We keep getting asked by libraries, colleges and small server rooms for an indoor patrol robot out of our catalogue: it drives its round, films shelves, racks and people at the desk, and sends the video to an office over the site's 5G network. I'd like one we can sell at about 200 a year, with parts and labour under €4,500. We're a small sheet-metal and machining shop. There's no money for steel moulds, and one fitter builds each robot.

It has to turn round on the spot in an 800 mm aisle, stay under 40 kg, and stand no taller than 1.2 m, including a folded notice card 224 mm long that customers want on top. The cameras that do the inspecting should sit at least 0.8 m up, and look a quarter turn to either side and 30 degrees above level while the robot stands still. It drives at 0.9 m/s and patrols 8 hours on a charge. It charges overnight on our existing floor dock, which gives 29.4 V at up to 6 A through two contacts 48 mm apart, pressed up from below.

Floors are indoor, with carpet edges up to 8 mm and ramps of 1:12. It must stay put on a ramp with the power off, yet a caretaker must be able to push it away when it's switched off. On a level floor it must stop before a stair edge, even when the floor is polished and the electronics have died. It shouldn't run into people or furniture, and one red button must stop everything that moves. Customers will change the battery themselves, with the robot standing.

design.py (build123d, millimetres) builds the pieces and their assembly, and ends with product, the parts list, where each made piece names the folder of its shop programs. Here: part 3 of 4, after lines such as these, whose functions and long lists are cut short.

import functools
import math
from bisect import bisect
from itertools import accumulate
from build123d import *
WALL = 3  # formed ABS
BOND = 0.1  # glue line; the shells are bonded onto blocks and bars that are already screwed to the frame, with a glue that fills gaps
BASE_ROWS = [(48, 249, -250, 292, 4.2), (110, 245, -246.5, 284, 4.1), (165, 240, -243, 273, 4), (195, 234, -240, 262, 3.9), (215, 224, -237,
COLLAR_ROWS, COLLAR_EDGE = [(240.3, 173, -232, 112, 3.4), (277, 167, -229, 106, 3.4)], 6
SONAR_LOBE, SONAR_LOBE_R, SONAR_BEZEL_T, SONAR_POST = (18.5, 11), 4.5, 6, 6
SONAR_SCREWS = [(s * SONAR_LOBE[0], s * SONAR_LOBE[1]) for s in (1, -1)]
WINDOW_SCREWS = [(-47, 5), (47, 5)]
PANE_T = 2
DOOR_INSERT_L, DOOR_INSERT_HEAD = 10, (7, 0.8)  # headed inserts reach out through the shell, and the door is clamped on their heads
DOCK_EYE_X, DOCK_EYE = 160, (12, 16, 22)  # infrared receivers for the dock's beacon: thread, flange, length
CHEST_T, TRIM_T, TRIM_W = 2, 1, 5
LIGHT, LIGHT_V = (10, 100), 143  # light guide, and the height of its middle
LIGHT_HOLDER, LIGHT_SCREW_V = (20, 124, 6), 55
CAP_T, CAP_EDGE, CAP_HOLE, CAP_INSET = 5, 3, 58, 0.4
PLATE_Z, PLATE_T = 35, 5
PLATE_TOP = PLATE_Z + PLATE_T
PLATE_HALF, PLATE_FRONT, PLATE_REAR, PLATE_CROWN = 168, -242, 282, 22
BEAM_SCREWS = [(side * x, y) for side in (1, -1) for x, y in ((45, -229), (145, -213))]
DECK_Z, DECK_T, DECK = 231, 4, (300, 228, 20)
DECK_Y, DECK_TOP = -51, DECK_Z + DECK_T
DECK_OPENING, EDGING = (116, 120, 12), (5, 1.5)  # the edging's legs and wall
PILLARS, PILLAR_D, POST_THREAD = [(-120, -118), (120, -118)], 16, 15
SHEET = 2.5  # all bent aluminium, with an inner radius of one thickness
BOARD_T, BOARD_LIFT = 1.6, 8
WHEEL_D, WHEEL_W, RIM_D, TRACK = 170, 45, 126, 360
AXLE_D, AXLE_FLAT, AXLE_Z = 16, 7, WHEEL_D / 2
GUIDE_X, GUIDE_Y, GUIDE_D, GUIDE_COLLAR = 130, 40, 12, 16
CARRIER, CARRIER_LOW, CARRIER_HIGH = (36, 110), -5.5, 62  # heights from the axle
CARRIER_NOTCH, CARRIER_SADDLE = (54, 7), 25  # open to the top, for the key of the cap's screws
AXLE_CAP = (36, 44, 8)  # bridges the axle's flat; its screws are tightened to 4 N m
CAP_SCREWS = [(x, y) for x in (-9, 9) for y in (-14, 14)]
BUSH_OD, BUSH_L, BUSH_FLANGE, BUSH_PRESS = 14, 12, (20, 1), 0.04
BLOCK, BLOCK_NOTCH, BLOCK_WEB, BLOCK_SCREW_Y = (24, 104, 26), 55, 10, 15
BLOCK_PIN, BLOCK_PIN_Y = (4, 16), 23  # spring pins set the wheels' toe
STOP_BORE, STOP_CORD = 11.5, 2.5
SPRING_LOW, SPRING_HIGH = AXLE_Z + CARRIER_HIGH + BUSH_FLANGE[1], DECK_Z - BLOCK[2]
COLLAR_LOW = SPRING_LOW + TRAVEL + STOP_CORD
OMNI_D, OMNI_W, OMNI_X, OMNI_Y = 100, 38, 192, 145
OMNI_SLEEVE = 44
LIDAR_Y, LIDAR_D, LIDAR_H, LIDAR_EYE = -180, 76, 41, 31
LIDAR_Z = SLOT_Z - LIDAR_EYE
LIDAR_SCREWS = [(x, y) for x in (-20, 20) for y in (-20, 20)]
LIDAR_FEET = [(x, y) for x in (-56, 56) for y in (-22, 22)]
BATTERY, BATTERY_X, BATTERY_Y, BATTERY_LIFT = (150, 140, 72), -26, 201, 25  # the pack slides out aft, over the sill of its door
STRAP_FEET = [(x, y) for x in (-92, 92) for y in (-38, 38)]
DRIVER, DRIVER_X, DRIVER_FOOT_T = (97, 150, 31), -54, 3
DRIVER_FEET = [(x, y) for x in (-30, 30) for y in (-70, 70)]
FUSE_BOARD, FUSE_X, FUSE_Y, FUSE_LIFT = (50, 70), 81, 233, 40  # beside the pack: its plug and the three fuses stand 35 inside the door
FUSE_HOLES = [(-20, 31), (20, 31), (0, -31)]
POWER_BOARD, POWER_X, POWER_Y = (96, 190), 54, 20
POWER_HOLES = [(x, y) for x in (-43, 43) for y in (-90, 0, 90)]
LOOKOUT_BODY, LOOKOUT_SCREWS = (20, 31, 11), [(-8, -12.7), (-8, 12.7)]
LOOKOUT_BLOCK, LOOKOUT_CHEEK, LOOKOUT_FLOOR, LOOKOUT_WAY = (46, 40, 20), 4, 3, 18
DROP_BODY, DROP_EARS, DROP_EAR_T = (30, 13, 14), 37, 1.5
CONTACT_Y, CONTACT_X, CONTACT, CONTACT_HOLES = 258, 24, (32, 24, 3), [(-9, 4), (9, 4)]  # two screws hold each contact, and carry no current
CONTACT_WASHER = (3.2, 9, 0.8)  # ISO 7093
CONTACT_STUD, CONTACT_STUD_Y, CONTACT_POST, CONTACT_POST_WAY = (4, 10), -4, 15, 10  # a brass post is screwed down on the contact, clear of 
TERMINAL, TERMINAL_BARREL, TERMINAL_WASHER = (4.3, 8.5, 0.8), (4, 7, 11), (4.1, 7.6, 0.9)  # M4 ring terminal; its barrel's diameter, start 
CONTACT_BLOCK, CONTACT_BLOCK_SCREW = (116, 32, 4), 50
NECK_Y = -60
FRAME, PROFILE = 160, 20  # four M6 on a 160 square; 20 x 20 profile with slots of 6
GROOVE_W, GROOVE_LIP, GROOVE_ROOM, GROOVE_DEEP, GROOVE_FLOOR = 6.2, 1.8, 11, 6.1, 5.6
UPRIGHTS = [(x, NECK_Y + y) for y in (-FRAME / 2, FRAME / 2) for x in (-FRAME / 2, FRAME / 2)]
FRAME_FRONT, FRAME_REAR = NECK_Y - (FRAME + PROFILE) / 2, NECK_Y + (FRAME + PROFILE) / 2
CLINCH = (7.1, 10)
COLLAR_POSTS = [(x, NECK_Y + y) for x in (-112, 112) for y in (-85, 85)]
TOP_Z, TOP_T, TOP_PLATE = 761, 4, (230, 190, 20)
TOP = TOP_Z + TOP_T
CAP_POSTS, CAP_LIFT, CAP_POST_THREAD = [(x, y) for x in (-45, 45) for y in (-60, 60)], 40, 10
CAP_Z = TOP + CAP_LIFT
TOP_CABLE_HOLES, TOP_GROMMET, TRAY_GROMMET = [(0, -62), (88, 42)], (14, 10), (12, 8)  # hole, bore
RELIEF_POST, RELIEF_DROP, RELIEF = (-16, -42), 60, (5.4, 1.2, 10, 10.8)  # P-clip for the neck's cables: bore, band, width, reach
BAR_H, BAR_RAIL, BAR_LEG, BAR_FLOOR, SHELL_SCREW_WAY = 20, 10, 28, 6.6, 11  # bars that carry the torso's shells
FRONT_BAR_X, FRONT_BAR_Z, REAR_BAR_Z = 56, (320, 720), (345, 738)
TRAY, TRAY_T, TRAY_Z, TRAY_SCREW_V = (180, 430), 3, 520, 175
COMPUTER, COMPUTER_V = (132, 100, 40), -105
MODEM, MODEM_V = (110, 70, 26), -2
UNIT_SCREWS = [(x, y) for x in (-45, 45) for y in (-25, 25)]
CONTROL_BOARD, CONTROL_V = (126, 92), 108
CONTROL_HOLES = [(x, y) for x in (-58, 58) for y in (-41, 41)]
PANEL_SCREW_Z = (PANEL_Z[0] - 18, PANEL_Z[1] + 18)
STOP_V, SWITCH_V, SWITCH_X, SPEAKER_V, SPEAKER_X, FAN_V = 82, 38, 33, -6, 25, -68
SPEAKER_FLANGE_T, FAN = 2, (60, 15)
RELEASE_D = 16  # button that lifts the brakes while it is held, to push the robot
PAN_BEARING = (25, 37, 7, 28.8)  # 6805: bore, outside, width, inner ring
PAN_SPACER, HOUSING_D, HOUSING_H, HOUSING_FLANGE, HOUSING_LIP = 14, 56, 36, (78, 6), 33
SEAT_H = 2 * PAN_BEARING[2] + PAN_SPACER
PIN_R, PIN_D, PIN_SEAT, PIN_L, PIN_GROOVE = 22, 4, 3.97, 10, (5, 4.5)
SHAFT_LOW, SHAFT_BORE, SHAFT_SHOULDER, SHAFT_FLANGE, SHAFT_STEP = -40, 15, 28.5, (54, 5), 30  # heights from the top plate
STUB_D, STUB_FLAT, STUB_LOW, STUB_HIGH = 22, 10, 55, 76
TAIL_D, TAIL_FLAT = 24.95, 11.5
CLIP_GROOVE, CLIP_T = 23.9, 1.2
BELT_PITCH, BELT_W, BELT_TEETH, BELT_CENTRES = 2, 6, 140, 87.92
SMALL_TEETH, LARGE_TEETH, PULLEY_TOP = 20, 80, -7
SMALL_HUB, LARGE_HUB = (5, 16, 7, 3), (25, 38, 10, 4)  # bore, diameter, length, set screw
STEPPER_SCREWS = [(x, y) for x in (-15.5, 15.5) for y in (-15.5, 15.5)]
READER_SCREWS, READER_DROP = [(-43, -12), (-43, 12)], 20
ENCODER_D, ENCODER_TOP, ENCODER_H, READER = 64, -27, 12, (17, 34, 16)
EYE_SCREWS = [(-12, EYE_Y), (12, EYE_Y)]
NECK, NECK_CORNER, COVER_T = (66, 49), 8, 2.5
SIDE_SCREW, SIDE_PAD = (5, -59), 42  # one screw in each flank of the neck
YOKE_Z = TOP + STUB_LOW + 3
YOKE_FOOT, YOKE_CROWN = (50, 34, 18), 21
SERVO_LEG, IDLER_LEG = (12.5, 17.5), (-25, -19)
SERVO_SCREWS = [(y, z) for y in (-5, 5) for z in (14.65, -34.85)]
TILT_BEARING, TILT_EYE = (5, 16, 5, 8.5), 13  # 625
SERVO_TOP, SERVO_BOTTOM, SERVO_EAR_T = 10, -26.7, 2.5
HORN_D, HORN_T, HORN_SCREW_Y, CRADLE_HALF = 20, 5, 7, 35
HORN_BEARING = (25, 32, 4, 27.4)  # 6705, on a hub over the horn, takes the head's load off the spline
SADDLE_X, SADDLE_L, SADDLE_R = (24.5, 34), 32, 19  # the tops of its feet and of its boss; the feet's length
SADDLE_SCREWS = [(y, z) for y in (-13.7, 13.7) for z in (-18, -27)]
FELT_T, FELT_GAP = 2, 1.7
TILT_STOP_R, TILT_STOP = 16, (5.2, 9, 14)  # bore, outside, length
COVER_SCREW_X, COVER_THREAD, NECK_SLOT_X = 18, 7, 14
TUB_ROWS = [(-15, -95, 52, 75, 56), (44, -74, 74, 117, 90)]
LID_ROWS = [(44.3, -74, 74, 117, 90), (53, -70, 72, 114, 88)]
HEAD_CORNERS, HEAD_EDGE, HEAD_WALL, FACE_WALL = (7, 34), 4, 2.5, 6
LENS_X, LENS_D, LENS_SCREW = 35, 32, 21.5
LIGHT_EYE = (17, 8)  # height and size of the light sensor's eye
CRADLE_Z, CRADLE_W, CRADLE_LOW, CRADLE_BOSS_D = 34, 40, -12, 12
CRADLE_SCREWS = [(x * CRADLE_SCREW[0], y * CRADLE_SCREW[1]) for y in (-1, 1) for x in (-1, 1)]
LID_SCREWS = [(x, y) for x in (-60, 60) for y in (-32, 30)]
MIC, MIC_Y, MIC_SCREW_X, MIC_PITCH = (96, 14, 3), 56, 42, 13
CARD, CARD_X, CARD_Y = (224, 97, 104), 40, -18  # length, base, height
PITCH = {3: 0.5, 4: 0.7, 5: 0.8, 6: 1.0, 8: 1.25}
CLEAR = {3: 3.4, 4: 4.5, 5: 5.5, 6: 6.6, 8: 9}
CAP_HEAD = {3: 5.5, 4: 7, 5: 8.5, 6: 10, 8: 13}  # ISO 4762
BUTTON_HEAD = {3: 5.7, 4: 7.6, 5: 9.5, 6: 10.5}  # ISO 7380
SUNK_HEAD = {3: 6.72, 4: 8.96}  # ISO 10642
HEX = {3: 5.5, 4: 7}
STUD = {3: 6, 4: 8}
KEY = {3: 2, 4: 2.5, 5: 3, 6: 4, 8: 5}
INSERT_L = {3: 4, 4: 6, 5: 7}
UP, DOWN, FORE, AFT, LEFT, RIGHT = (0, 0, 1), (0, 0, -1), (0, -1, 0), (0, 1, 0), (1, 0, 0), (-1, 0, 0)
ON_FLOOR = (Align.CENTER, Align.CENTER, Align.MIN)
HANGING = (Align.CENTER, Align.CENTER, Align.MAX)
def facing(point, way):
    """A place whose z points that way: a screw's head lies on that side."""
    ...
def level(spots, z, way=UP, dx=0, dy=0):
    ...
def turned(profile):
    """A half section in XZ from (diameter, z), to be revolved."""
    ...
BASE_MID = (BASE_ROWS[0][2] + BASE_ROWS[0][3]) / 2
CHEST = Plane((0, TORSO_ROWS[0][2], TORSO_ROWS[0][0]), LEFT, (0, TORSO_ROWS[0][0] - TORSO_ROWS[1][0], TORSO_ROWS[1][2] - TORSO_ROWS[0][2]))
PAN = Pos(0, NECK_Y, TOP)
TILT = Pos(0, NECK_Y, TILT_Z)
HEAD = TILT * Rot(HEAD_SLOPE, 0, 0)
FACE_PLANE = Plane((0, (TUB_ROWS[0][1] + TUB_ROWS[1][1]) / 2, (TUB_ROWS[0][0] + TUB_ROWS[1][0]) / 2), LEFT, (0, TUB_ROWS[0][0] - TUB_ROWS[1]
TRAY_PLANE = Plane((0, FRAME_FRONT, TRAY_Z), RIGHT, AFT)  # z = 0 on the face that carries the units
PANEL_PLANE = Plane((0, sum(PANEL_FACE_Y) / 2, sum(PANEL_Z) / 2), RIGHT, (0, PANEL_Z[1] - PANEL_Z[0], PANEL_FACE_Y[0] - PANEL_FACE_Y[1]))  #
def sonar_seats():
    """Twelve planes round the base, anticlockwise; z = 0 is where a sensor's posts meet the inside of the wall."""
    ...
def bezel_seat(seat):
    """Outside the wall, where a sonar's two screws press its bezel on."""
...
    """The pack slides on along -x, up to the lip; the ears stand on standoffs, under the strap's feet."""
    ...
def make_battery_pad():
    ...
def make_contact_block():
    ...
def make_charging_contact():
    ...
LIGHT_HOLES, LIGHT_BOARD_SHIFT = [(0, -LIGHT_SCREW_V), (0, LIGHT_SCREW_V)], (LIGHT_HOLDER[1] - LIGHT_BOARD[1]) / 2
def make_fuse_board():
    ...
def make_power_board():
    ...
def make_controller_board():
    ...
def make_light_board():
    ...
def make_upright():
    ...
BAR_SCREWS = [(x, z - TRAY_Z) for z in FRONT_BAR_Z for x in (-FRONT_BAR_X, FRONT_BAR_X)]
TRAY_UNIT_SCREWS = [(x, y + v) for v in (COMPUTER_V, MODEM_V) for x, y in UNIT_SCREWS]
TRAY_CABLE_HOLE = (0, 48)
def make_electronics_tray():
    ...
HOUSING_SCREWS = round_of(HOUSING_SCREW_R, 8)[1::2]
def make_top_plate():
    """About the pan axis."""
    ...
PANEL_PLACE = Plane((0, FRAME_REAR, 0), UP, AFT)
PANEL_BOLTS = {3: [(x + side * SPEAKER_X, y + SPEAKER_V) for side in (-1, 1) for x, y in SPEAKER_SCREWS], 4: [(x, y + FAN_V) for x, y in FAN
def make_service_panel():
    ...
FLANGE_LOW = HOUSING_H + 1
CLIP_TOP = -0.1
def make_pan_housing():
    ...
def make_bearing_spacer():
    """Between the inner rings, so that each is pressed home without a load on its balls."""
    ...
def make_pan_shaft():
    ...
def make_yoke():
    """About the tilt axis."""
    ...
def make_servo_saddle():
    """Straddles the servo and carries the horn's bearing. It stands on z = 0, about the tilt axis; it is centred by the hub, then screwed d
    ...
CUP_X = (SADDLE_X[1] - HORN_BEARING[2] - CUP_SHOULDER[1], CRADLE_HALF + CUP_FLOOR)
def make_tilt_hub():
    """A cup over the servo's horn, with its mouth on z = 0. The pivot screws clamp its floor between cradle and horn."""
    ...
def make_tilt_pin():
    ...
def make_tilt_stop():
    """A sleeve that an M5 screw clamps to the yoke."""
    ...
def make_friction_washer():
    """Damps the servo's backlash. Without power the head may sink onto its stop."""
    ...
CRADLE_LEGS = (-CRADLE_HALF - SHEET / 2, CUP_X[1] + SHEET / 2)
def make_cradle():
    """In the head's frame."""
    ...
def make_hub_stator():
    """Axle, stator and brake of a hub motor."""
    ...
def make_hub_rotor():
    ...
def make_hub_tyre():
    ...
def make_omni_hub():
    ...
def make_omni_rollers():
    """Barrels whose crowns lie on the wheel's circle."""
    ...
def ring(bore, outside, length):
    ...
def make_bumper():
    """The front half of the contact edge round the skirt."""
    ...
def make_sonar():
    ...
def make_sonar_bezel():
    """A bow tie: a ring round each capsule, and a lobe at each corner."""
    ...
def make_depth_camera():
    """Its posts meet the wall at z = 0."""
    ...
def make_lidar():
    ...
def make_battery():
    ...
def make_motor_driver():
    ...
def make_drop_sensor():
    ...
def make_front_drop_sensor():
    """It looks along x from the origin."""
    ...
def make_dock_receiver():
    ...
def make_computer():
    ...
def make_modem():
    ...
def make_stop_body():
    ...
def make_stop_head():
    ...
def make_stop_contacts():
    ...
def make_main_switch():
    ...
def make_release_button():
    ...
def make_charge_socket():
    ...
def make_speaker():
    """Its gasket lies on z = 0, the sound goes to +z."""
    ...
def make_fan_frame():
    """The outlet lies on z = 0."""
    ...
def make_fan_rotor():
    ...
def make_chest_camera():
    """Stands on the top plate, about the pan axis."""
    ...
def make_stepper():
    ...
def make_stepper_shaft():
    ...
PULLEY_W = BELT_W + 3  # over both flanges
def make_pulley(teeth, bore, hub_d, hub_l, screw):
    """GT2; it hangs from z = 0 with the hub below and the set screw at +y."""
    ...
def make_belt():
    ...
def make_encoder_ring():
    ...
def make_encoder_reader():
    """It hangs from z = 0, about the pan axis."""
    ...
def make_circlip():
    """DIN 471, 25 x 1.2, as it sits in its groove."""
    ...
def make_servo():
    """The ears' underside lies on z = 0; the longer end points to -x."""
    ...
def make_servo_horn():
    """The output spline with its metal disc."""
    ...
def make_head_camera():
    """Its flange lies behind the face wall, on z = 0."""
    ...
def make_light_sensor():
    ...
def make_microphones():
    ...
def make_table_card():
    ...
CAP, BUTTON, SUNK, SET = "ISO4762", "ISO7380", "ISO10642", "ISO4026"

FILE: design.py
SCREWS = {
    "Plate screw": (BUTTON, 6, 16),
    "Guide screw": (BUTTON, 6, 16),
    "Deck screw": (BUTTON, 6, 16),
    "Upright screw": (BUTTON, 6, 16),
    "Top plate screw": (BUTTON, 6, 16),
    "Axle cap screw": (CAP, 6, 40),
    "Omni axle screw": (CAP, 8, 60),
    "Lidar screw": (BUTTON, 3, 8),
    "Lidar mount screw": (BUTTON, 4, 8),
    "Strap screw": (BUTTON, 4, 12),
    "Door screw": (BUTTON, 4, 12),
    "Driver screw": (BUTTON, 4, 8),
    "Power board screw": (BUTTON, 3, 6),
    "Fuse board screw": (BUTTON, 3, 6),
    "Drop sensor screw": (BUTTON, 3, 6),
    "Front drop sensor screw": (BUTTON, 3, 12),
    "Contact screw": (SUNK, 3, 16),
    "Terminal screw": (BUTTON, 4, 8),
    "Contact block screw": (BUTTON, 4, 8),
    "Skirt screw": (BUTTON, 4, 12),
    "Sonar screw": (BUTTON, 3, 16),
    "Depth camera screw": (BUTTON, 3, 8),
    "Collar screw": (BUTTON, 4, 8),
    "Tray screw": (BUTTON, 5, 8),
    "Unit screw": (BUTTON, 3, 8),
    "Controller screw": (BUTTON, 3, 6),
    "Panel screw": (BUTTON, 5, 8),
    "Speaker screw": (BUTTON, 3, 12),
    "Fan screw": (BUTTON, 4, 25),
    "Housing screw": (CAP, 4, 10),
    "Stepper screw": (BUTTON, 3, 8),
    "Reader screw": (CAP, 3, 20),
    "Chest camera screw": (BUTTON, 3, 8),
    "Small pulley set screw": (SET, 3, 5),
    "Large pulley set screw": (SET, 4, 8),
    "Encoder set screw": (SET, 4, 8),
    "Cap screw": (SUNK, 4, 12),
    "Cap post screw": (BUTTON, 4, 12),
    "Cable clip screw": (BUTTON, 4, 8),
    "Front shell screw": (BUTTON, 5, 12),
    "Rear shell screw": (BUTTON, 5, 12),
    "Light board screw": (BUTTON, 3, 6),
    "Yoke set screw": (SET, 5, 6),
    "Servo screw": (BUTTON, 4, 8),
    "Saddle screw": (CAP, 3, 12),
    "Pivot screw": (BUTTON, 3, 8),
    "Tilt stop screw": (CAP, 5, 20),
    "Neck cover screw": (BUTTON, 3, 8),
    "Neck side screw": (BUTTON, 3, 12),
    "Cradle screw": (BUTTON, 3, 6),
    "Head camera screw": (SUNK, 3, 8),
    "Lid screw": (BUTTON, 3, 8),
    "Microphone screw": (BUTTON, 3, 8),
}


@functools.cache
def make_screw(standard, d, length):
    shank = [(0, -length), (0.8 * d, -length), (d, 0.1 * d - length)]
    top = {CAP: d, BUTTON: 0.55 * d}.get(standard, 0)
    with BuildPart() as body:
        if standard == BUTTON:
            rim = BUTTON_HEAD[d] / 2
            with BuildSketch(Plane.XZ):
                with BuildLine():
                    dome = RadiusArc((0.4 * d, top), (rim, 0.08 * d), 1.1 * d)
                    Polyline(dome @ 0, (0, top), *[(x / 2, z) for x, z in shank], (d / 2, 0), (rim, 0), dome @ 1)
                make_face()
            revolve(axis=Axis.Z)
        elif standard == CAP:
            revolve(turned([*shank, (d, 0), (CAP_HEAD[d], 0), (CAP_HEAD[d], 0.9 * d), (CAP_HEAD[d] - 0.2 * d, d), (0, d)]), Axis.Z)
        elif standard == SUNK:
            revolve(turned([*shank, (d, (d - SUNK_HEAD[d]) / 2), (SUNK_HEAD[d], 0), (0, 0)]), Axis.Z)
        else:
            revolve(turned([*shank, (d, 0), (0, 0)]), Axis.Z)
        with BuildSketch(Plane.XY.offset(top)):
            RegularPolygon({CAP: 0.78 * d, SET: d / 2}.get(standard, KEY[d]) / 2, 6, major_radius=False)
        extrude(amount=-0.4 * d, mode=Mode.SUBTRACT)
    return body.part


def screw(name):
    return make_screw(*SCREWS[name])


@functools.cache
def make_nut(d, flats, height):
    with BuildPart() as nut:
        with BuildSketch():
            RegularPolygon(flats / 2, 6, major_radius=False)
            Circle(d / 2, mode=Mode.SUBTRACT)
        extrude(amount=height)
    return nut.part


@functools.cache
def make_lock_nut(d):
    with BuildPart() as nut:
        add(make_nut(d, HEX[d], 0.8 * d))
        Cylinder(HEX[d] / 2 - 0.2, d + 1, align=ON_FLOOR)
        Hole(d / 2)
    return nut.part


@functools.cache
def make_hex_post(length, thread):
    with BuildPart() as standoff:
        with BuildSketch():
            RegularPolygon(HEX[4] / 2, 6, major_radius=False, rotation=30)
        extrude(amount=length)
        with Locations(facing((0, 0, 0), DOWN), facing((0, 0, length), UP)):
            Hole(2, thread)
    return standoff.part


@functools.cache
def make_standoff(d, length):
    with BuildPart() as standoff:
        with BuildSketch():
            RegularPolygon(HEX[d] / 2, 6, major_radius=False)
        extrude(amount=length)
        Cylinder(d / 2, STUD[d], align=HANGING)
        with Locations((0, 0, length)):
            Hole(d / 2, STUD[d])
    return standoff.part


@functools.cache
def make_insert(d):
    with BuildPart() as insert:
        Cylinder(d / 2 + 0.5, INSERT_L[d], align=HANGING)
        Hole(d / 2)
    return insert.part


def make_door_insert():
    """The face of its head lies on z = 0."""
    head, thickness = DOOR_INSERT_HEAD
    with BuildPart() as insert:
        Cylinder(2.5, DOOR_INSERT_L, align=HANGING)
        Cylinder(head / 2, thickness, align=HANGING)
        Hole(2)
    return insert.part


def make_contact_stud():
    d, length = CONTACT_STUD
    with BuildPart() as stud:
        Cylinder(d / 2, length, align=ON_FLOOR)  # its head sinks flush into the sheet
        chamfer(stud.edges().sort_by(Axis.Z)[-1], 0.45)
    return stud.part


def make_ring_terminal():
    """Its barrel lies along x."""
    (hole, outside, thick), (barrel, start, length) = TERMINAL, TERMINAL_BARREL
    with BuildPart() as terminal:
        with BuildSketch():
            Circle(outside / 2)
            Rectangle(start + thick, barrel - thick, align=(Align.MIN, Align.CENTER))
            Circle(hole / 2, mode=Mode.SUBTRACT)
        extrude(amount=thick)
        with BuildSketch(Plane.YZ.offset(start)):
            with Locations((0, (barrel + thick / 2) / 2)):
                Circle(barrel / 2)
                Circle(barrel / 2 - thick, mode=Mode.SUBTRACT)
        extrude(amount=length)
    return terminal.part


def make_slot_nut():
    """The shoulders bear under the lips at z = 0; the groove runs along x. A sprung ball presses on the groove's floor and keeps it in its place."""
    with BuildPart() as nut:
        with Locations((1.5, 0)):
            Box(12, 9.6, 3.3, align=HANGING)
            chamfer(nut.edges().filter_by(Axis.X).group_by(Axis.Z)[0], 1.5)
            Box(12, 5.8, 1.3, align=ON_FLOOR)
        with Locations((5.3, 0, GROOVE_LIP - GROOVE_DEEP + 1.25)):
            Sphere(1.25)
        Hole(2.5)
    return nut.part


def make_spring_pin():
    d, length = BLOCK_PIN
    with BuildPart() as pin:
        Cylinder(d / 2, length, align=HANGING)
        chamfer(pin.edges().filter_by(GeomType.CIRCLE), 0.75, 0.4)
        Hole(d / 2 - 0.8)
        Box(0.48, d, length, align=(Align.CENTER, Align.MAX, Align.MAX), mode=Mode.SUBTRACT)
    return pin.part


def make_bush():
    (flange, thick), outside = BUSH_FLANGE, BUSH_OD + BUSH_PRESS
    with BuildPart() as bush:
        revolve(turned([(GUIDE_D, thick), (flange, thick), (flange, 0), (outside, 0), (outside, thick - BUSH_L + 0.8), (BUSH_OD - 0.9, thick - BUSH_L), (GUIDE_D, thick - BUSH_L)]), Axis.Z)
    return bush.part


def make_bump_stop():
    with BuildPart() as stop:
        Torus((STOP_BORE + STOP_CORD) / 2, STOP_CORD / 2)
    return stop.part


def make_grommet(hole, bore, panel):
    """Its groove runs from z = 0 down through the panel."""
    lip = hole + 4
    with BuildPart() as grommet:
        revolve(turned([(bore, 2), (hole, 2), (lip - 1, 0), (hole, 0), (hole, -panel), (lip, -panel), (lip, -panel - 2), (bore, -panel - 2)]), Axis.Z)
    return grommet.part


def make_edging():
    """A rubber channel round the deck's opening."""
    (width, length, corner), (leg, wall) = DECK_OPENING, EDGING
    with BuildPart() as edging:
        with BuildSketch(Plane.XY.offset(-wall)):
            RectangleRounded(width + 2 * leg, length + 2 * leg, corner + leg)
            RectangleRounded(width - 2 * wall, length - 2 * wall, corner - wall, mode=Mode.SUBTRACT)
        extrude(amount=DECK_T + 2 * wall)
        with BuildSketch():
            Rectangle(2 * width, 2 * length)
            RectangleRounded(*DECK_OPENING, mode=Mode.SUBTRACT)
        extrude(amount=DECK_T, mode=Mode.SUBTRACT)
    return edging.part


def make_cable_clip():
    """A P-clip that hangs from z = 0, about its screw; the cables run along y."""
    bore, band, width, reach = RELIEF
    with BuildPart() as clip:
        with BuildSketch(Plane.XZ):
            with Locations((-width / 2, 0)):
                Rectangle(reach + width / 2, 2 * band, align=(Align.MIN, Align.MAX))
            with Locations((reach, -bore / 2 - band)):
                Circle(bore / 2 + band)
                Circle(bore / 2, mode=Mode.SUBTRACT)
        extrude(amount=width / 2, both=True)
        Hole(CLEAR[4] / 2)
    return clip.part


def make_stop_pin():
    with BuildPart() as pin:
        Cylinder(PIN_D / 2, PIN_L, align=ON_FLOOR)
        chamfer(pin.edges().filter_by(GeomType.CIRCLE), 0.4)
    return pin.part


# ================================================================ places

SIDES = (1, -1)  # left, right
FLIP = Rot(180, 0, 0)
CARRIERS = [Pos(side * GUIDE_X, 0, AXLE_Z) for side in SIDES]
WHEELS = [Plane((side * TRACK / 2, 0, AXLE_Z), (0, side, 0), (side, 0, 0)).location for side in SIDES]
OMNI_PLACES = [Plane((side * OMNI_X, y, OMNI_D / 2), (0, side, 0), (side, 0, 0)).location for side, y in OMNIS]
SLEEVE_START = PLATE_HALF - OMNI_X
BATTERY_PLACE = Pos(BATTERY_X, BATTERY_Y, PLATE_TOP + BATTERY_LIFT + SHEET)
FUSE_PLACE = Pos(FUSE_X, FUSE_Y, PLATE_TOP + FUSE_LIFT)
POWER_PLACE = Pos(POWER_X, POWER_Y, PLATE_TOP + BOARD_LIFT)
CONTACT_PLACE = Pos(0, CONTACT_Y, PLATE_Z - CONTACT_BLOCK[2])
TERMINAL_PLACES = [CONTACT_PLACE * Pos(x, y, CONTACT_POST) * Rot(0, 0, -90) for x, y in CONTACT_STUDS]
CONTROL_PLACE = TRAY_PLANE.location * Pos(0, CONTROL_V, BOARD_LIFT)
RELIEF_PLACE = PAN * Pos(*RELIEF_POST, -TOP_T - RELIEF_DROP)
PANEL_BACK = PANEL_PLANE.location * Pos(0, 0, -SHEET)
HOLDER_PLACE = CHEST.location * Pos(0, LIGHT_V, -WALL - BOND - LIGHT_HOLDER[2])
STEPPER_PLACE = PAN * Pos(BELT_CENTRES, 0, 0) * Rot(0, 180, 0)

SERVO_PLACE = TILT * Plane((SERVO_LEG[1], 0, 0), UP, LEFT).location
HORN_PLACE = HEAD * Plane((SERVO_LEG[1], 0, 0), UP, LEFT).location
SADDLE_PLACE = TILT * Plane((SERVO_LEG[1], 0, 0), AFT, LEFT).location
HORN_BEARING_PLACE = TILT * facing((SADDLE_X[1], 0, 0), RIGHT)
TILT_HUB_PLACE = HEAD * Plane((CUP_X[0], 0, 0), UP, LEFT).location
PIN_PLACE = HEAD * Plane((-CRADLE_HALF, 0, 0), UP, LEFT).location
FACE_PLACE = HEAD * FACE_PLANE.location
MIC_PLACE = HEAD * Pos(0, MIC_Y, TUB_ROWS[1][0] + 0.5 - MIC[2])
TRAY_NUTS = [(x, FRAME_FRONT, TRAY_Z + v, FORE) for v in (-TRAY_SCREW_V, TRAY_SCREW_V) for x in (-FRAME / 2, FRAME / 2)]
PANEL_NUTS = [(x, FRAME_REAR, z, AFT) for z in PANEL_SCREW_Z for x in (-FRAME / 2, FRAME / 2)]
SHELL_NUTS = [(x, FRAME_REAR, z, AFT) for z in REAR_BAR_Z for x in (-FRAME / 2, FRAME / 2)]
NUT_ROWS = sorted(TRAY_NUTS + PANEL_NUTS + SHELL_NUTS, key=lambda nut: nut[2])


def on_upright(nuts, out):
    """Places on the uprights' faces, so far out from them, with x along the groove."""
    return [Plane((x, y, z), UP, way).offset(out).location for x, y, z, way in nuts]


def set_screw(name, flat, z):
    """On a flat at +y, with its tip bearing."""
    return facing((0, flat + SCREWS[name][2], z), AFT) * screw(name)


if __name__ == "__main__":
    guide, block, carrier, axle_cap, spring, bush, stop = make_guide(), make_guide_block(), make_carrier(), make_axle_cap(), make_spring(), make_bush(), make_bump_stop()
    stator, rotor, tyre = make_hub_stator(), make_hub_rotor(), make_hub_tyre()
    omni_block, omni_hub, rollers, sleeve, washer = make_omni_block(), make_omni_hub(), make_omni_rollers(), ring(8.1, 14, OMNI_SLEEVE), ring(8.4, 16, 1.6)
    pillar, upright, clinch, slot_nut = make_pillar(), make_upright(), ring(4, *CLINCH), make_slot_nut()
    drop_sensor, contact, sonar, bezel, bumper = make_drop_sensor(), make_charging_contact(), make_sonar(), make_sonar_bezel(), make_bumper()
    contact_washer, contact_stud, terminal, terminal_washer = ring(*CONTACT_WASHER), make_contact_stud(), make_ring_terminal(), ring(*TERMINAL_WASHER)
    front_block, lap_strip, speaker = make_skirt_block(), make_lap_strip(), make_speaker()
    drop_bracket, lookout, dock_eye, block_pin = make_drop_bracket(), make_front_drop_sensor(), make_dock_receiver(), make_spring_pin()
    pan_inner, pan_outer = ring(PAN_BEARING[0], PAN_BEARING[3], PAN_BEARING[2]), ring(PAN_BEARING[3] + 0.5, *PAN_BEARING[1:3])
    neck_cover, camera, grommet, cap_post = make_neck_cover(), make_head_camera(), make_grommet(*TOP_GROMMET, TOP_T), make_hex_post(CAP_LIFT, CAP_POST_THREAD)
    skirt, window, door = [seat.location for seat, _ in skirt_seats()], window_seat().location, door_seat().location
    sonars, bezels = [seat.location for seat in sonar_seats()], [bezel_seat(seat).location for seat in sonar_seats()]
    assembly = Compound(
        children=[
            Pos(0, 0, PLATE_Z) * make_base_plate(),  # Base plate-1
            *[Pos(x, y, PLATE_TOP) * pillar for x, y in PILLARS],  # Pillar
            Pos(0, 0, PLATE_TOP) * make_bumper_beam(),  # Bumper beam-1
            *[place * screw("Plate screw") for place in level(PILLARS + BLOCK_SCREWS + OMNI_SCREWS + BEAM_SCREWS, PLATE_Z, DOWN)],  # Plate screw
            *[place * block for side in SIDES for place in (Pos(side * GUIDE_X, 0, PLATE_TOP), Pos(side * GUIDE_X, 0, DECK_Z) * FLIP)],  # Guide block
            *[Pos(x, y, PLATE_Z + BLOCK_PIN[1]) * block_pin for x, y in BLOCK_PINS],  # Block pin
            *[Pos(x, y, PLATE_TOP) * guide for x, y in GUIDES],  # Guide
            *[place * screw("Guide screw") for place in level(GUIDES, PLATE_Z, DOWN)],  # Guide screw
            *[Pos(x, y, z) * stop for z in (PLATE_TOP + BLOCK[2] + STOP_CORD / 2, COLLAR_LOW - STOP_CORD / 2) for x, y in GUIDES],  # Bump stop
            *[Pos(x, y, SPRING_LOW) * spring for x, y in GUIDES],  # Suspension spring
            *[place * carrier for place in CARRIERS],  # Wheel carrier
            *[place * bush for place in level(GUIDES, AXLE_Z + CARRIER_LOW, DOWN) + level(GUIDES, AXLE_Z + CARRIER_HIGH)],  # Guide bush
            *[place * Pos(0, 0, -AXLE_FLAT - AXLE_CAP[2]) * axle_cap for place in CARRIERS],  # Axle cap
            *[place * spot * screw("Axle cap screw") for place in CARRIERS for spot in level(CAP_SCREWS, CARRIER_SADDLE)],  # Axle cap screw
            *[place * stator for place in WHEELS],  # Hub motor stator
            *[place * rotor for place in WHEELS],  # Hub motor rotor
            *[place * tyre for place in WHEELS],  # Tyre
            *[Pos(side * OMNI_BLOCK_X, y, PLATE_TOP) * Rot(0, 0, 90 - 90 * side) * omni_block for side, y in OMNIS],  # Omni block
            *[place * omni_hub for place in OMNI_PLACES],  # Omni wheel
            *[place * rollers for place in OMNI_PLACES],  # Omni rollers
            *[place * Pos(0, 0, SLEEVE_START) * sleeve for place in OMNI_PLACES],  # Omni sleeve
            *[place * Pos(0, 0, SLEEVE_START + OMNI_SLEEVE) * washer for place in OMNI_PLACES],  # Omni washer
            *[place * Pos(0, 0, SLEEVE_START + OMNI_SLEEVE + 1.6) * screw("Omni axle screw") for place in OMNI_PLACES],  # Omni axle screw
            Pos(0, LIDAR_Y, PLATE_TOP) * make_lidar_mount(),  # Lidar mount-1
            Pos(0, LIDAR_Y, LIDAR_Z) * make_lidar(),  # Lidar scanner-1
            *[place * screw("Lidar screw") for place in level(LIDAR_SCREWS, LIDAR_Z - SHEET, DOWN, dy=LIDAR_Y)],  # Lidar screw
            *[place * screw("Lidar mount screw") for place in level(LIDAR_FEET, PLATE_TOP + SHEET, dy=LIDAR_Y)],  # Lidar mount screw
            *[Pos(x + BATTERY_X, y + BATTERY_Y, PLATE_TOP) * make_standoff(4, BATTERY_LIFT) for x, y in STRAP_FEET],  # Battery standoff
            BATTERY_PLACE * Pos(0, 0, -SHEET) * Rot(0, 0, 90) * make_battery_tray(),  # Battery tray-1
            BATTERY_PLACE * make_battery(),  # Battery-1
            BATTERY_PLACE * make_battery_strap(),  # Battery strap-1
            BATTERY_PLACE * Pos(0, 0, BATTERY[2] + FELT_GAP - FELT_T) * make_strap_liner(),  # Strap liner-1
            *[BATTERY_PLACE * place * screw("Strap screw") for place in level(STRAP_FEET, SHEET)],  # Strap screw
            Pos(DRIVER_X, 0, PLATE_TOP) * make_motor_driver(),  # Motor driver-1
            *[place * screw("Driver screw") for place in level(DRIVER_FEET, PLATE_TOP + DRIVER_FOOT_T, dx=DRIVER_X)],  # Driver screw
            *[POWER_PLACE * Pos(x, y, -BOARD_LIFT) * make_standoff(3, BOARD_LIFT) for x, y in POWER_HOLES],  # Power board standoff
            POWER_PLACE * make_power_board(),  # Power board-1
            *[POWER_PLACE * place * screw("Power board screw") for place in level(POWER_HOLES, BOARD_T)],  # Power board screw
            *[FUSE_PLACE * Pos(x, y, -FUSE_LIFT) * make_standoff(3, FUSE_LIFT) for x, y in FUSE_HOLES],  # Fuse board standoff
            FUSE_PLACE * make_fuse_board(),  # Fuse board-1
            *[FUSE_PLACE * place * screw("Fuse board screw") for place in level(FUSE_HOLES, BOARD_T)],  # Fuse board screw
            *[Pos(0, 0, PLATE_TOP) * place * drop_sensor for place in DROPS],  # Drop sensor
            *[place * screw("Drop sensor screw") for place in level(DROP_SCREWS, PLATE_TOP + DROP_EAR_T)],  # Drop sensor screw
            CONTACT_PLACE * make_contact_block(),  # Contact block-1
            *[CONTACT_PLACE * Pos(side * CONTACT_X, 0, 0) * Rot(0, 180, 0) * contact for side in SIDES],  # Charging contact
            *[CONTACT_PLACE * place * screw("Contact screw") for place in level(CONTACT_SCREWS, -CONTACT[2], DOWN)],  # Contact screw
            *[CONTACT_PLACE * place * contact_washer for place in level(CONTACT_SCREWS, CONTACT_BLOCK[2])],  # Contact washer
            *[CONTACT_PLACE * place * make_lock_nut(3) for place in level(CONTACT_SCREWS, CONTACT_BLOCK[2] + CONTACT_WASHER[2])],  # Contact nut
            *[CONTACT_PLACE * place * contact_stud for place in level(CONTACT_STUDS, -CONTACT[2])],  # Contact stud
            *[CONTACT_PLACE * place * make_hex_post(CONTACT_POST, CONTACT_POST / 2) for place in level(CONTACT_STUDS, 0)],  # Contact post
            *[place * terminal for place in TERMINAL_PLACES],  # Ring terminal
            *[place * Pos(0, 0, TERMINAL[2]) * terminal_washer for place in TERMINAL_PLACES],  # Terminal washer
            *[place * Pos(0, 0, TERMINAL[2] + TERMINAL_WASHER[2]) * screw("Terminal screw") for place in TERMINAL_PLACES],  # Terminal screw
            *[CONTACT_PLACE * place * screw("Contact block screw") for place in level(CONTACT_BLOCK_SCREWS, 0, DOWN)],  # Contact block screw
            Pos(0, 0, DECK_Z) * make_deck(),  # Deck-1
            Pos(0, NECK_Y, DECK_Z) * make_edging(),  # Deck edging-1
            *[Pos(x, y, DECK_Z) * clinch for x, y in COLLAR_POSTS],  # Clinch standoff
            *[place * screw("Deck screw") for place in level(BLOCK_SCREWS + PILLARS + GUIDES, DECK_TOP)],  # Deck screw
            *[place * drop_bracket for place in lookout_seats()],  # Drop bracket
            *[place * LOOKOUT_EYE * lookout for place in lookout_seats()],  # Front drop sensor
            *[place * LOOKOUT_SEAT * spot * screw("Front drop sensor screw") for place in lookout_seats() for spot in level(LOOKOUT_SCREWS, -LOOKOUT_FLOOR, DOWN)],  # Front drop sensor screw
            *[Pos(x, y, DECK_TOP) * upright for x, y in UPRIGHTS],  # Upright
            *[place * screw("Upright screw") for place in level(UPRIGHTS, DECK_Z, DOWN)],  # Upright screw
            *[place * slot_nut for place in on_upright(NUT_ROWS, -GROOVE_LIP)],  # Slot nut
            Pos(0, 0, 0) * make_base_shell(),  # Base shell-1
            *[place * front_block for place in skirt],  # Front skirt block
            Pos(0, 0, 0) * make_door_frame(1),  # Left door frame-1
            Pos(0, 0, 0) * make_door_frame(-1),  # Right door frame-1
            *[place * make_insert(4) for place in level(skirt_screws(), PLATE_TOP, DOWN)],  # Skirt insert
            *[place * screw("Skirt screw") for place in level(skirt_screws(), PLATE_Z, DOWN)],  # Skirt screw
            *[place * Pos(0, 0, -SHEET) * make_door_insert() for place in door_screws()],  # Door insert
            door * make_battery_door(),  # Battery door-1
            door * Pos(-BATTERY_X, 0, 0) * FLIP * make_battery_pad(),  # Battery pad-1
            *[place * screw("Door screw") for place in door_screws()],  # Door screw
            *[seat.location * dock_eye for seat, _ in dock_seats()],  # Dock receiver
            *[seat.offset(deep).location * FLIP * make_nut(DOCK_EYE[0], DOCK_EYE[1], 4) for seat, deep in dock_seats()],  # Dock receiver nut
            *[Pos(0, BASE_MID, 0) * Rot(0, 0, turn) * Pos(0, -BASE_MID, 0) * bumper for turn in (0, 180)],  # Bumper edge
            *[place * sonar for place in sonars],  # Sonar
            *[place * bezel for place in bezels],  # Sonar bezel
            *[place * spot * screw("Sonar screw") for place in bezels for spot in level(SONAR_SCREWS, SONAR_BEZEL_T)],  # Sonar screw
            window * Pos(0, 0, -WALL - BOND) * make_depth_camera(),  # Depth camera-1
            *[window * place * screw("Depth camera screw") for place in level(WINDOW_SCREWS, -0.05)],  # Depth camera screw
            window * Pos(0, 0, BOND / 2) * make_base_window(),  # Base window-1
            *[Pos(x, y, BASE_ROWS[-1][0]) * make_standoff(4, COLLAR_ROWS[-1][0] - WALL - BASE_ROWS[-1][0]) for x, y in COLLAR_POSTS],  # Collar standoff
            Pos(0, 0, 0) * make_collar(),  # Collar-1
            *[place * screw("Collar screw") for place in level(COLLAR_POSTS, COLLAR_ROWS[-1][0])],  # Collar screw
            TRAY_PLANE.location * Pos(0, 0, -TRAY_T) * make_electronics_tray(),  # Electronics tray-1
            TRAY_PLANE.location * Pos(*TRAY_CABLE_HOLE, 0) * make_grommet(*TRAY_GROMMET, TRAY_T),  # Tray grommet-1
            *[place * screw("Tray screw") for place in on_upright(TRAY_NUTS, TRAY_T)],  # Tray screw
            TRAY_PLANE.location * Pos(0, COMPUTER_V, 0) * make_computer(),  # Computer-1
            TRAY_PLANE.location * Pos(0, MODEM_V, 0) * make_modem(),  # Modem-1
            *[TRAY_PLANE.location * place * screw("Unit screw") for place in level(TRAY_UNIT_SCREWS, -TRAY_T, DOWN)],  # Unit screw
            *[CONTROL_PLACE * Pos(x, y, -BOARD_LIFT) * make_standoff(3, BOARD_LIFT) for x, y in CONTROL_HOLES],  # Controller standoff
            CONTROL_PLACE * make_controller_board(),  # Controller board-1
            *[CONTROL_PLACE * place * screw("Controller screw") for place in level(CONTROL_HOLES, BOARD_T)],  # Controller screw
            PANEL_PLACE.location * make_service_panel(),  # Service panel-1
            *[place * screw("Panel screw") for place in on_upright(PANEL_NUTS, SHEET)],  # Panel screw
            PANEL_PLANE.location * Pos(0, STOP_V, 0) * make_stop_body(),  # Stop button body-1
            PANEL_PLANE.location * Pos(0, STOP_V, 0) * make_stop_head(),  # Stop button head-1
            PANEL_BACK * Pos(0, STOP_V, -6) * ring(22, 29, 6),  # Stop button nut-1
            PANEL_PLANE.location * Pos(0, STOP_V, 0) * make_stop_contacts(),  # Stop button contacts-1
            PANEL_PLANE.location * Pos(-SWITCH_X, SWITCH_V, 0) * make_main_switch(),  # Main switch-1
            PANEL_PLANE.location * Pos(0, SWITCH_V, 0) * make_release_button(),  # Brake release button-1
            PANEL_BACK * Pos(0, SWITCH_V, -3) * make_nut(RELEASE_D, RELEASE_D + 2, 3),  # Brake release nut-1
            PANEL_PLANE.location * Pos(SWITCH_X, SWITCH_V, 0) * make_charge_socket(),  # Charge socket-1
            PANEL_BACK * Pos(SWITCH_X, SWITCH_V, -4.3) * make_nut(12, 14, 4.3),  # Charge socket nut-1
            *[PANEL_BACK * Pos(side * SPEAKER_X, SPEAKER_V, 0) * speaker for side in SIDES],  # Speaker
            *[PANEL_BACK * place * screw("Speaker screw") for place in level(PANEL_BOLTS[3], SHEET)],  # Speaker screw
            *[PANEL_BACK * place * make_lock_nut(3) for place in level(PANEL_BOLTS[3], -SPEAKER_FLANGE_T, DOWN)],  # Speaker nut
            PANEL_BACK * Pos(0, FAN_V, 0) * FLIP * make_fan_frame(),  # Fan frame-1
            PANEL_BACK * Pos(0, FAN_V, 0) * FLIP * make_fan_rotor(),  # Fan rotor-1
            *[PANEL_BACK * place * screw("Fan screw") for place in level(PANEL_BOLTS[4], SHEET)],  # Fan screw
            *[PANEL_BACK * place * make_lock_nut(4) for place in level(PANEL_BOLTS[4], -FAN[1], DOWN)],  # Fan nut
            PAN * Pos(0, 0, -TOP_T) * make_top_plate(),  # Top plate-1
            *[place * screw("Top plate screw") for place in level(UPRIGHTS, TOP)],  # Top plate screw
            *[PAN * Pos(x, y, 0) * grommet for x, y in TOP_CABLE_HOLES],  # Grommet
            PAN * make_chest_camera(),  # Chest camera-1
            *[PAN * place * screw("Chest camera screw") for place in level(EYE_SCREWS, -TOP_T, DOWN)],  # Chest camera screw
            PAN * make_pan_housing(),  # Pan housing-1
            *[PAN * place * screw("Housing screw") for place in level(HOUSING_SCREWS, HOUSING_FLANGE[1])],  # Housing screw
            *[PAN * Pos(0, 0, z) * pan_outer for z in (0, SEAT_H - PAN_BEARING[2])],  # Pan bearing outer ring
            *[PAN * Pos(0, 0, z) * pan_inner for z in (0, SEAT_H - PAN_BEARING[2])],  # Pan bearing inner ring
            PAN * Pos(0, 0, PAN_BEARING[2]) * make_bearing_spacer(),  # Bearing spacer-1
            PAN * make_pan_shaft(),  # Pan shaft-1
            PAN * Pos(0, -PIN_R, FLANGE_LOW + SHAFT_FLANGE[1] - PIN_L) * make_stop_pin(),  # Pan stop pin-1
            PAN * Pos(0, 0, CLIP_TOP - CLIP_T) * make_circlip(),  # Circlip-1
            PAN * Pos(0, 0, PULLEY_TOP) * make_pulley(LARGE_TEETH, *LARGE_HUB),  # Large pulley-1
            PAN * set_screw("Large pulley set screw", TAIL_FLAT, PULLEY_TOP - PULLEY_W - LARGE_HUB[2] / 2),  # Large pulley set screw-1
            PAN * Pos(0, 0, PULLEY_TOP - PULLEY_W / 2) * make_belt(),  # Timing belt-1
            STEPPER_PLACE * make_stepper(),  # Pan stepper motor-1
            STEPPER_PLACE * make_stepper_shaft(),  # Pan stepper shaft-1
            *[PAN * place * screw("Stepper screw") for place in level(STEPPER_SCREWS, -TOP_T, DOWN, dx=BELT_CENTRES)],  # Stepper screw
            PAN * Pos(BELT_CENTRES, 0, PULLEY_TOP) * make_pulley(SMALL_TEETH, *SMALL_HUB),  # Small pulley-1
            PAN * Pos(BELT_CENTRES, 0, 0) * set_screw("Small pulley set screw", 2, PULLEY_TOP - PULLEY_W - SMALL_HUB[2] / 2),  # Small pulley set screw-1
            PAN * Pos(0, 0, ENCODER_TOP) * make_encoder_ring(),  # Pan encoder ring-1
            PAN * set_screw("Encoder set screw", TAIL_FLAT, ENCODER_TOP - 3.5),  # Encoder set screw-1
            *[PAN * place * make_standoff(3, READER_DROP) for place in level(READER_SCREWS, -TOP_T, DOWN)],  # Reader standoff
            PAN * Pos(0, 0, -TOP_T - READER_DROP) * make_encoder_reader(),  # Pan encoder reader-1
            *[PAN * place * screw("Reader screw") for place in level(READER_SCREWS, -TOP_T - READER_DROP - READER[2], DOWN)],  # Reader screw
            RELIEF_PLACE * Pos(0, 0, RELIEF_DROP) * FLIP * make_standoff(4, RELIEF_DROP),  # Cable clip standoff-1
            RELIEF_PLACE * make_cable_clip(),  # Cable clip-1
            RELIEF_PLACE * Pos(0, 0, -2 * RELIEF[1]) * FLIP * screw("Cable clip screw"),  # Cable clip screw-1
            *[PAN * Pos(x, y, 0) * cap_post for x, y in CAP_POSTS],  # Cap standoff
            *[PAN * place * screw("Cap post screw") for place in level(CAP_POSTS, -TOP_T, DOWN)],  # Cap post screw
            Pos(0, 0, CAP_Z) * make_shoulder_cap(),  # Shoulder cap-1
            *[PAN * place * screw("Cap screw") for place in level(CAP_POSTS, CAP_LIFT + CAP_T)],  # Cap screw
            Pos(0, 0, CAP_Z + CAP_T) * make_shoulder_inlay(),  # Shoulder inlay-1
            Pos(0, 0, 0) * make_front_shell(),  # Front shell-1
            Pos(0, 0, 0) * make_shell_bar(FRONT_BAR_Z[0], False),  # Lower front bar-1
            Pos(0, 0, 0) * make_shell_bar(FRONT_BAR_Z[1], False),  # Upper front bar-1
            *[TRAY_PLANE.location * place * make_insert(5) for place in level(BAR_SCREWS, -TRAY_T)],  # Bar insert
            *[TRAY_PLANE.location * place * screw("Front shell screw") for place in level(BAR_SCREWS, 0)],  # Front shell screw
            *[lap_seat(side) * lap_strip for side in SIDES],  # Lap strip
            CHEST.location * Pos(0, 0, BOND) * make_chest_frame(),  # Chest frame-1
            CHEST.location * Pos(0, 0, BOND + CHEST_T) * make_chest_panel(),  # Chest panel-1
            CHEST.location * Pos(0, 0, BOND + 2 * CHEST_T) * make_chest_trim(),  # Chest trim-1
            CHEST.location * Pos(0, LIGHT_V, BOND) * make_light_guide(),  # Light guide-1
            HOLDER_PLACE * make_light_holder(),  # Light holder-1
            *[HOLDER_PLACE * place * make_insert(3) for place in level(LIGHT_HOLES, 0, DOWN)],  # Light insert
            HOLDER_PLACE * Pos(0, 0, -BOARD_T) * make_light_board(),  # Light board-1
            *[HOLDER_PLACE * place * screw("Light board screw") for place in level(LIGHT_HOLES, -BOARD_T, DOWN)],  # Light board screw
            Pos(0, 0, 0) * make_rear_shell(),  # Rear shell-1
            Pos(0, 0, 0) * make_shell_bar(REAR_BAR_Z[0], True),  # Lower rear bar-1
            Pos(0, 0, 0) * make_shell_bar(REAR_BAR_Z[1], True),  # Upper rear bar-1
            *[place * screw("Rear shell screw") for place in on_upright(SHELL_NUTS, BAR_FLOOR)],  # Rear shell screw
            Pos(0, NECK_Y, YOKE_Z) * make_turntable(),  # Turntable-1
            TILT * make_yoke(),  # Yoke-1
            Pos(0, NECK_Y, YOKE_Z) * set_screw("Yoke set screw", STUB_FLAT, YOKE_FOOT[2] / 2),  # Yoke set screw-1
            SERVO_PLACE * make_servo(),  # Tilt servo-1
            HORN_PLACE * make_servo_horn(),  # Tilt servo horn-1
            *[TILT * facing((SERVO_LEG[1] + SERVO_EAR_T, y, z), LEFT) * screw("Servo screw") for y, z in SERVO_SCREWS],  # Servo screw
            SADDLE_PLACE * make_servo_saddle(),  # Servo saddle-1
            *[TILT * facing((SADDLE_X[0], y, z), LEFT) * screw("Saddle screw") for y, z in SADDLE_SCREWS],  # Saddle screw
            TILT_HUB_PLACE * make_tilt_hub(),  # Tilt hub-1
            HORN_BEARING_PLACE * ring(HORN_BEARING[3] + 0.5, *HORN_BEARING[1:3]),  # Horn bearing outer ring-1
            HORN_BEARING_PLACE * ring(HORN_BEARING[0], HORN_BEARING[3], HORN_BEARING[2]),  # Horn bearing inner ring-1
            TILT * facing((IDLER_LEG[0], 0, 0), LEFT) * ring(TILT_BEARING[3] + 0.5, *TILT_BEARING[1:3]),  # Tilt bearing outer ring-1
            TILT * facing((IDLER_LEG[0], 0, 0), LEFT) * ring(TILT_BEARING[0], TILT_BEARING[3], TILT_BEARING[2]),  # Tilt bearing inner ring-1
            PIN_PLACE * make_tilt_pin(),  # Tilt pin-1
            TILT * facing((IDLER_LEG[0], 0, 0), RIGHT) * make_friction_washer(),  # Friction washer-1
            TILT * facing((IDLER_LEG[0], 0, TILT_STOP_R), RIGHT) * make_tilt_stop(),  # Tilt stop-1
            TILT * facing((IDLER_LEG[0] - TILT_STOP[2], 0, TILT_STOP_R), RIGHT) * screw("Tilt stop screw"),  # Tilt stop screw-1
            *[TILT * Rot(0, 0, turn) * neck_cover for turn in (0, 180)],  # Neck cover
            *[Pos(0, NECK_Y, YOKE_Z) * facing((x, way * (YOKE_FOOT[1] / 2 + 3), YOKE_FOOT[2] / 2), (0, way, 0)) * screw("Neck cover screw") for way in (-1, 1) for x in (-COVER_SCREW_X, COVER_SCREW_X)],  # Neck cover screw

            *[TILT * facing((side * NECK[0] / 2, -side * SIDE_SCREW[0], SIDE_SCREW[1]), (side, 0, 0)) * screw("Neck side screw") for side in SIDES],  # Neck side screw
            HEAD * make_cradle(),  # Head cradle-1
            *[HEAD * facing((x + side * SHEET / 2, y, 0), (side, 0, 0)) * screw("Pivot screw") for side, x in zip(SIDES, CRADLE_LEGS[::-1]) for y in (-HORN_SCREW_Y, HORN_SCREW_Y)],  # Pivot screw
            HEAD * make_head_tub(),  # Head tub-1
            *[HEAD * place * make_insert(3) for place in level(CRADLE_SCREWS, CRADLE_Z)],  # Cradle insert
            *[HEAD * place * screw("Cradle screw") for place in level(CRADLE_SCREWS, CRADLE_Z + SHEET)],  # Cradle screw
            *[FACE_PLACE * Pos(side * LENS_X, 0, -FACE_WALL) * camera for side in SIDES],  # Head camera
            *[FACE_PLACE * Pos(side * LENS_X + x, 0, -PANE_T) * screw("Head camera screw") for side in SIDES for x in (-LENS_SCREW, LENS_SCREW)],  # Head camera screw
            FACE_PLACE * Pos(0, LIGHT_EYE[0], -FACE_WALL) * make_light_sensor(),  # Light sensor-1
            FACE_PLACE * Pos(0, 0, -PANE_T) * make_face_window(),  # Face window-1
            HEAD * make_head_lid(),  # Head lid-1
            *[HEAD * place * make_insert(3) for place in level(LID_SCREWS, TUB_ROWS[1][0], DOWN)],  # Lid insert
            *[HEAD * place * screw("Lid screw") for place in level(LID_SCREWS, TUB_ROWS[1][0] - 4, DOWN)],  # Lid screw
            MIC_PLACE * make_microphones(),  # Microphone array-1
            *[MIC_PLACE * facing((side * MIC_SCREW_X, 0, MIC[2]), DOWN) * make_insert(3) for side in SIDES],  # Microphone insert
            *[MIC_PLACE * facing((side * MIC_SCREW_X, 0, 0), DOWN) * screw("Microphone screw") for side in SIDES],  # Microphone screw
            HEAD * Pos(CARD_X, CARD_Y, LID_ROWS[1][0]) * make_table_card(),  # Table card-1
        ]
    )

    def each(name, *span):
        """Copies 1 to n, or first to last."""
        return [f"{name}-{k}" for k in range(span[0] if len(span) > 1 else 1, span[-1] + 1)]

    def xyz(vector):
        return [round(v, 3) for v in vector]

    def point(place, *local):
        return xyz((place * Pos(*local)).position)

    def way(place, local=UP, length=1):
        return xyz((place * Pos(Vector(local) * length)).position - place.position)

    def made(folder, material, finish, **more):
        return {"folder": folder, "material": material, "finish": finish, **more}

    def unit(name, material, finish, grams, *threads, **more):
        return {"bought": name, "material": material, "finish": finish, "grams": grams, **({"threads": list(threads)} if threads else {}), **more}

    def thread(d, start, end, male=False, pitch=None):
        return {"male": male, "d": d, "pitch": pitch or PITCH[d], "from": list(start), "to": list(end)}

    def taps(d, spots, top, bottom):
        return [thread(d, (x, y, top), (x, y, bottom)) for x, y in spots]

    def standoff(d, length):
        name = f"brass hexagon spacer M{d} x {length}, with a stud of {STUD[d]}"
        return unit(name, "brass", "brass", round(0.0073 * HEX[d] ** 2 * length, 1), thread(d, (0, 0, 0), (0, 0, -STUD[d]), True), thread(d, (0, 0, length), (0, 0, length - STUD[d])))

    def pulley(teeth, bore, hub_d, hub_l, d, grams):
        z = -PULLEY_W - hub_l / 2
        return unit(f"flanged GT2 pulley, {teeth} teeth, for a {BELT_W} mm belt, bore {bore}", "aluminium 6061", "aluminium", grams, thread(d, (0, bore / 2, z), (0, hub_d / 2, z)))

    def put(copies, side=UP, travel=40):
        return {"put": [copies] if isinstance(copies, str) else copies, "from": xyz(side), "travel": travel}

    def first(*copies):
        return {"put": list(copies)}

    def group(name, steps, side=UP, travel=40):
        return [{"group": name, "steps": steps}, put(f"@{name}", side, travel)]

    def back(vector):
        return [-v for v in vector]

    ALU, ALU_SHEET, STEEL = "aluminium 6061-T6", "aluminium 5052-H32", "mild steel S235"
    SILVER, BLACK = "#c3c8cf paint", "black plastic"
    HUB_MOTOR = "brushless hub motor wheel 170 x 45, 24 V 150 W, 3 N m rated, 6 N m peak, with Hall sensors, 1024-pulse encoder and a spring brake of 3 N m (12 W to lift, 3 W to hold, closes in 30 ms on a surge clamp)"
    OMNI_WHEEL = "double-row omni wheel 100 x 38 with ball bearings and 8 mm sleeve, 20 kg"
    SONAR = "ultrasonic range sensor 5 V 0.1 W, RS485, with silicone bezel"
    STOP_BUTTON = "emergency stop button, 22.3 hole, 40 mushroom, twist to release, 2 NC contacts, 24 V 6 A"
    SOCKET = "DC barrel socket, panel 5.5 x 2.5, M12, 30 V 5 A"
    RELEASE = "panel push button 16 mm, momentary, flush, 24 V 3 A"
    DOCK_RECEIVER = "infrared receiver for a dock beacon, M12 x 1 panel housing, 5 V"
    FAN_UNIT = "axial fan 60 x 60 x 15, 12 V, 28 m3/h"
    STEPPER_UNIT = "hybrid stepper motor NEMA 17 x 34, 1.3 A, 0.26 N m, D shaft 5"
    ENCODER = "magnetic encoder ring and reader 64, bore 25, absolute 14 bit, 5 V"
    SERVO_UNIT = "hobby servo standard 60 g, digital, 180 deg, 2 N m, 5 V, with potentiometer and metal disc horn"

    pieces = {
        "Base plate": made("base_plate", STEEL, "black paint"),
        "Pillar": made("pillar", ALU, "black anodised aluminium"),
        "Bumper beam": made("bumper_beam", ALU, "aluminium"),
        "Guide block": made("guide_block", ALU, "aluminium"),
        "Guide": made("guide", ALU, "dark grey anodised aluminium"),
        "Suspension spring": made("spring", "spring steel", "zinc steel"),
        "Wheel carrier": made("carrier", ALU, "aluminium"),
        "Axle cap": made("axle_cap", "structural steel S355", "zinc steel"),
        "Omni block": made("omni_block", ALU, "aluminium"),
        "Lidar mount": made("lidar_mount", ALU_SHEET, "black anodised aluminium"),
        "Battery tray": made("battery_tray", ALU_SHEET, "aluminium"),
        "Battery strap": made("battery_strap", ALU_SHEET, "aluminium"),
        "Strap liner": made("strap_liner", "felt", "grey felt"),
        "Battery pad": made("battery_pad", "foam", "dark grey foam"),
        "Battery door": made("battery_door", ALU_SHEET, SILVER),
        "Left door frame": made("left_door_frame", "ABS", BLACK),
        "Right door frame": made("right_door_frame", "ABS", BLACK),
        "Drop bracket": made("drop_bracket", "ABS", BLACK),
        "Fuse board": made("fuse_board", "FR4", "green plastic"),
        "Power board": made("power_board", "FR4", "green plastic"),
        "Contact block": made("contact_block", "acetal (POM)", BLACK),
        "Charging contact": made("charging_contact", "brass C260", "nickel"),
        "Deck": made("deck", ALU_SHEET, "aluminium"),
        "Upright": made("upright", "aluminium 6063-T6", "aluminium"),
        "Base shell": made("base_shell", "ABS", SILVER, inside=BLACK),
        "Front skirt block": made("front_skirt_block", "ABS", BLACK),
        "Base window": made("base_window", "acrylic", BLACK),
        "Collar": made("collar", "ABS", "#222326 plastic"),
        "Electronics tray": made("electronics_tray", ALU_SHEET, "aluminium"),
        "Controller board": made("controller_board", "FR4", "green plastic"),
        "Service panel": made("service_panel", ALU_SHEET, "black paint"),
        "Top plate": made("top_plate", ALU_SHEET, "aluminium"),
        "Pan housing": made("pan_housing", ALU, "aluminium"),
        "Bearing spacer": made("bearing_spacer", ALU, "aluminium"),
        "Pan shaft": made("pan_shaft", ALU, "black anodised aluminium"),
        "Shoulder cap": made("shoulder_cap", "ABS", SILVER),
        "Shoulder inlay": made("shoulder_inlay", "acrylic", BLACK),
        "Front shell": made("front_shell", "ABS", SILVER),
        "Rear shell": made("rear_shell", "ABS", SILVER),
        "Lower front bar": made("lower_front_bar", "ABS", BLACK),
        "Upper front bar": made("upper_front_bar", "ABS", BLACK),
        "Lower rear bar": made("lower_rear_bar", "ABS", BLACK),
        "Upper rear bar": made("upper_rear_bar", "ABS", BLACK),
        "Lap strip": made("lap_strip", "ABS", BLACK),
        "Chest frame": made("chest_frame", "ABS", "#1e1f23 plastic"),
        "Chest panel": made("chest_panel", "acrylic", "#0b0b0d plastic"),
        "Chest trim": made("chest_trim", ALU_SHEET, "aluminium"),
        "Light guide": made("light_guide", "acrylic", "#4a3cff plastic"),
        "Light holder": made("light_holder", "ABS", BLACK),
        "Light board": made("light_board", "FR4", "green plastic"),
        "Turntable": made("turntable", "resin", "black paint"),
        "Yoke": made("yoke", ALU, "black anodised aluminium"),
        "Servo saddle": made("servo_saddle", ALU, "aluminium"),
        "Tilt hub": made("tilt_hub", "stainless steel 303", "stainless steel"),
        "Tilt pin": made("tilt_pin", "stainless steel 303", "stainless steel"),
        "Tilt stop": made("tilt_stop", "stainless steel 303", "stainless steel"),
        "Friction washer": made("friction_washer", "felt", "grey felt"),
        "Neck cover": made("neck_cover", "resin", "black paint"),
        "Head cradle": made("cradle", ALU_SHEET, "black anodised aluminium"),
        "Head tub": made("head_tub", "ABS", SILVER),
        "Head lid": made("head_lid", "ABS", SILVER),
        "Face window": made("face_window", "acrylic", "#0b0b0d plastic"),
        "Hub motor stator": unit(HUB_MOTOR, "steel and copper", "steel", 1900),
        "Hub motor rotor": unit(HUB_MOTOR, "aluminium with magnet ring", "dark grey paint", 1050),
        "Tyre": unit(HUB_MOTOR, "rubber", "black rubber", 450),
        "Omni wheel": unit(OMNI_WHEEL, "aluminium", "#dcdfe3 paint", 220),
        "Omni rollers": unit(OMNI_WHEEL, "polyurethane", "black rubber", 100),
        "Omni sleeve": unit(OMNI_WHEEL, "steel", "steel", 35),
        "Lidar scanner": unit("2D lidar scanner 76 x 41, 25 m, 5 V 2.5 W by its own lead, USB for data only", "PC", BLACK, 190, *taps(3, LIDAR_SCREWS, 0, 7)),
        "Battery": unit("lithium-ion battery pack 25.9 V 20 Ah with protection board and thermistor", "lithium cells in a sleeve", "#2c5fb3 plastic", 3000),
        "Motor driver": unit("dual hub motor servo driver 24 V, 2 x 15 A, CAN", "aluminium", "black anodised aluminium", 430),
        "Drop sensor": unit("infrared drop sensor 5 V 0.1 W", "ABS", BLACK, 5),
        "Front drop sensor": unit("laser distance sensor 31 x 20 x 11, 50 to 600 mm, 5 ms, 5 V 0.2 W", "ABS", BLACK, 12, *taps(3, LOOKOUT_SCREWS, LOOKOUT_BODY[2] / 2, -LOOKOUT_BODY[2] / 2)),
        "Dock receiver": unit(DOCK_RECEIVER, "PC", "#0b0b0d plastic", 4, thread(DOCK_EYE[0], (0, 0, -DOCK_EYE[2]), (0, 0, 0), True, 1)),
        "Dock receiver nut": unit(DOCK_RECEIVER, "pa6", BLACK, 0.5, thread(DOCK_EYE[0], (0, 0, 0), (0, 0, 4), pitch=1)),
        "Bumper edge": unit("rubber safety contact edge 11 x 4, self-adhesive, 5 V", "rubber EPDM", "black rubber", 55),
        "Sonar": unit(SONAR, "ABS", BLACK, 14, *taps(3, SONAR_SCREWS, 0, -9)),
        "Sonar bezel": unit(SONAR, "silicone", "#d5d8dc rubber", 6),
        "Depth camera": unit("stereo depth camera 104 x 26 x 19, USB 5 V 2 W", "aluminium", BLACK, 75, *taps(3, WINDOW_SCREWS, 0, -8)),
        "Computer": unit("fanless six-core computer, 4 GB, with USB hub, inertial sensor and audio amplifier, 12 V 15 W", "aluminium", "black anodised aluminium", 650, *taps(3, UNIT_SCREWS, 0, 7)),
        "Modem": unit("5G modem with four aerials, 12 V 6 W", "ABS", "white plastic", 240, *taps(3, UNIT_SCREWS, 0, 7)),
        "Stop button body": unit(STOP_BUTTON, "pa6", BLACK, 14, thread(22, (0, 0, -13), (0, 0, -0.5), True, 1.5)),
        "Stop button head": unit(STOP_BUTTON, "pa6", "red plastic", 14),
        "Stop button nut": unit(STOP_BUTTON, "pa6", "grey plastic", 4, thread(22, (0, 0, 0), (0, 0, 6), pitch=1.5)),
        "Stop button contacts": unit(STOP_BUTTON, "pa6", "grey plastic", 28),
        "Main switch": unit("round rocker switch, hole 20, on-off, 10 A 250 V", "pa6", BLACK, 6),
        "Brake release button": unit(RELEASE, "stainless steel", "stainless steel", 14, thread(RELEASE_D, (0, 0, -15), (0, 0, 0), True, 1)),
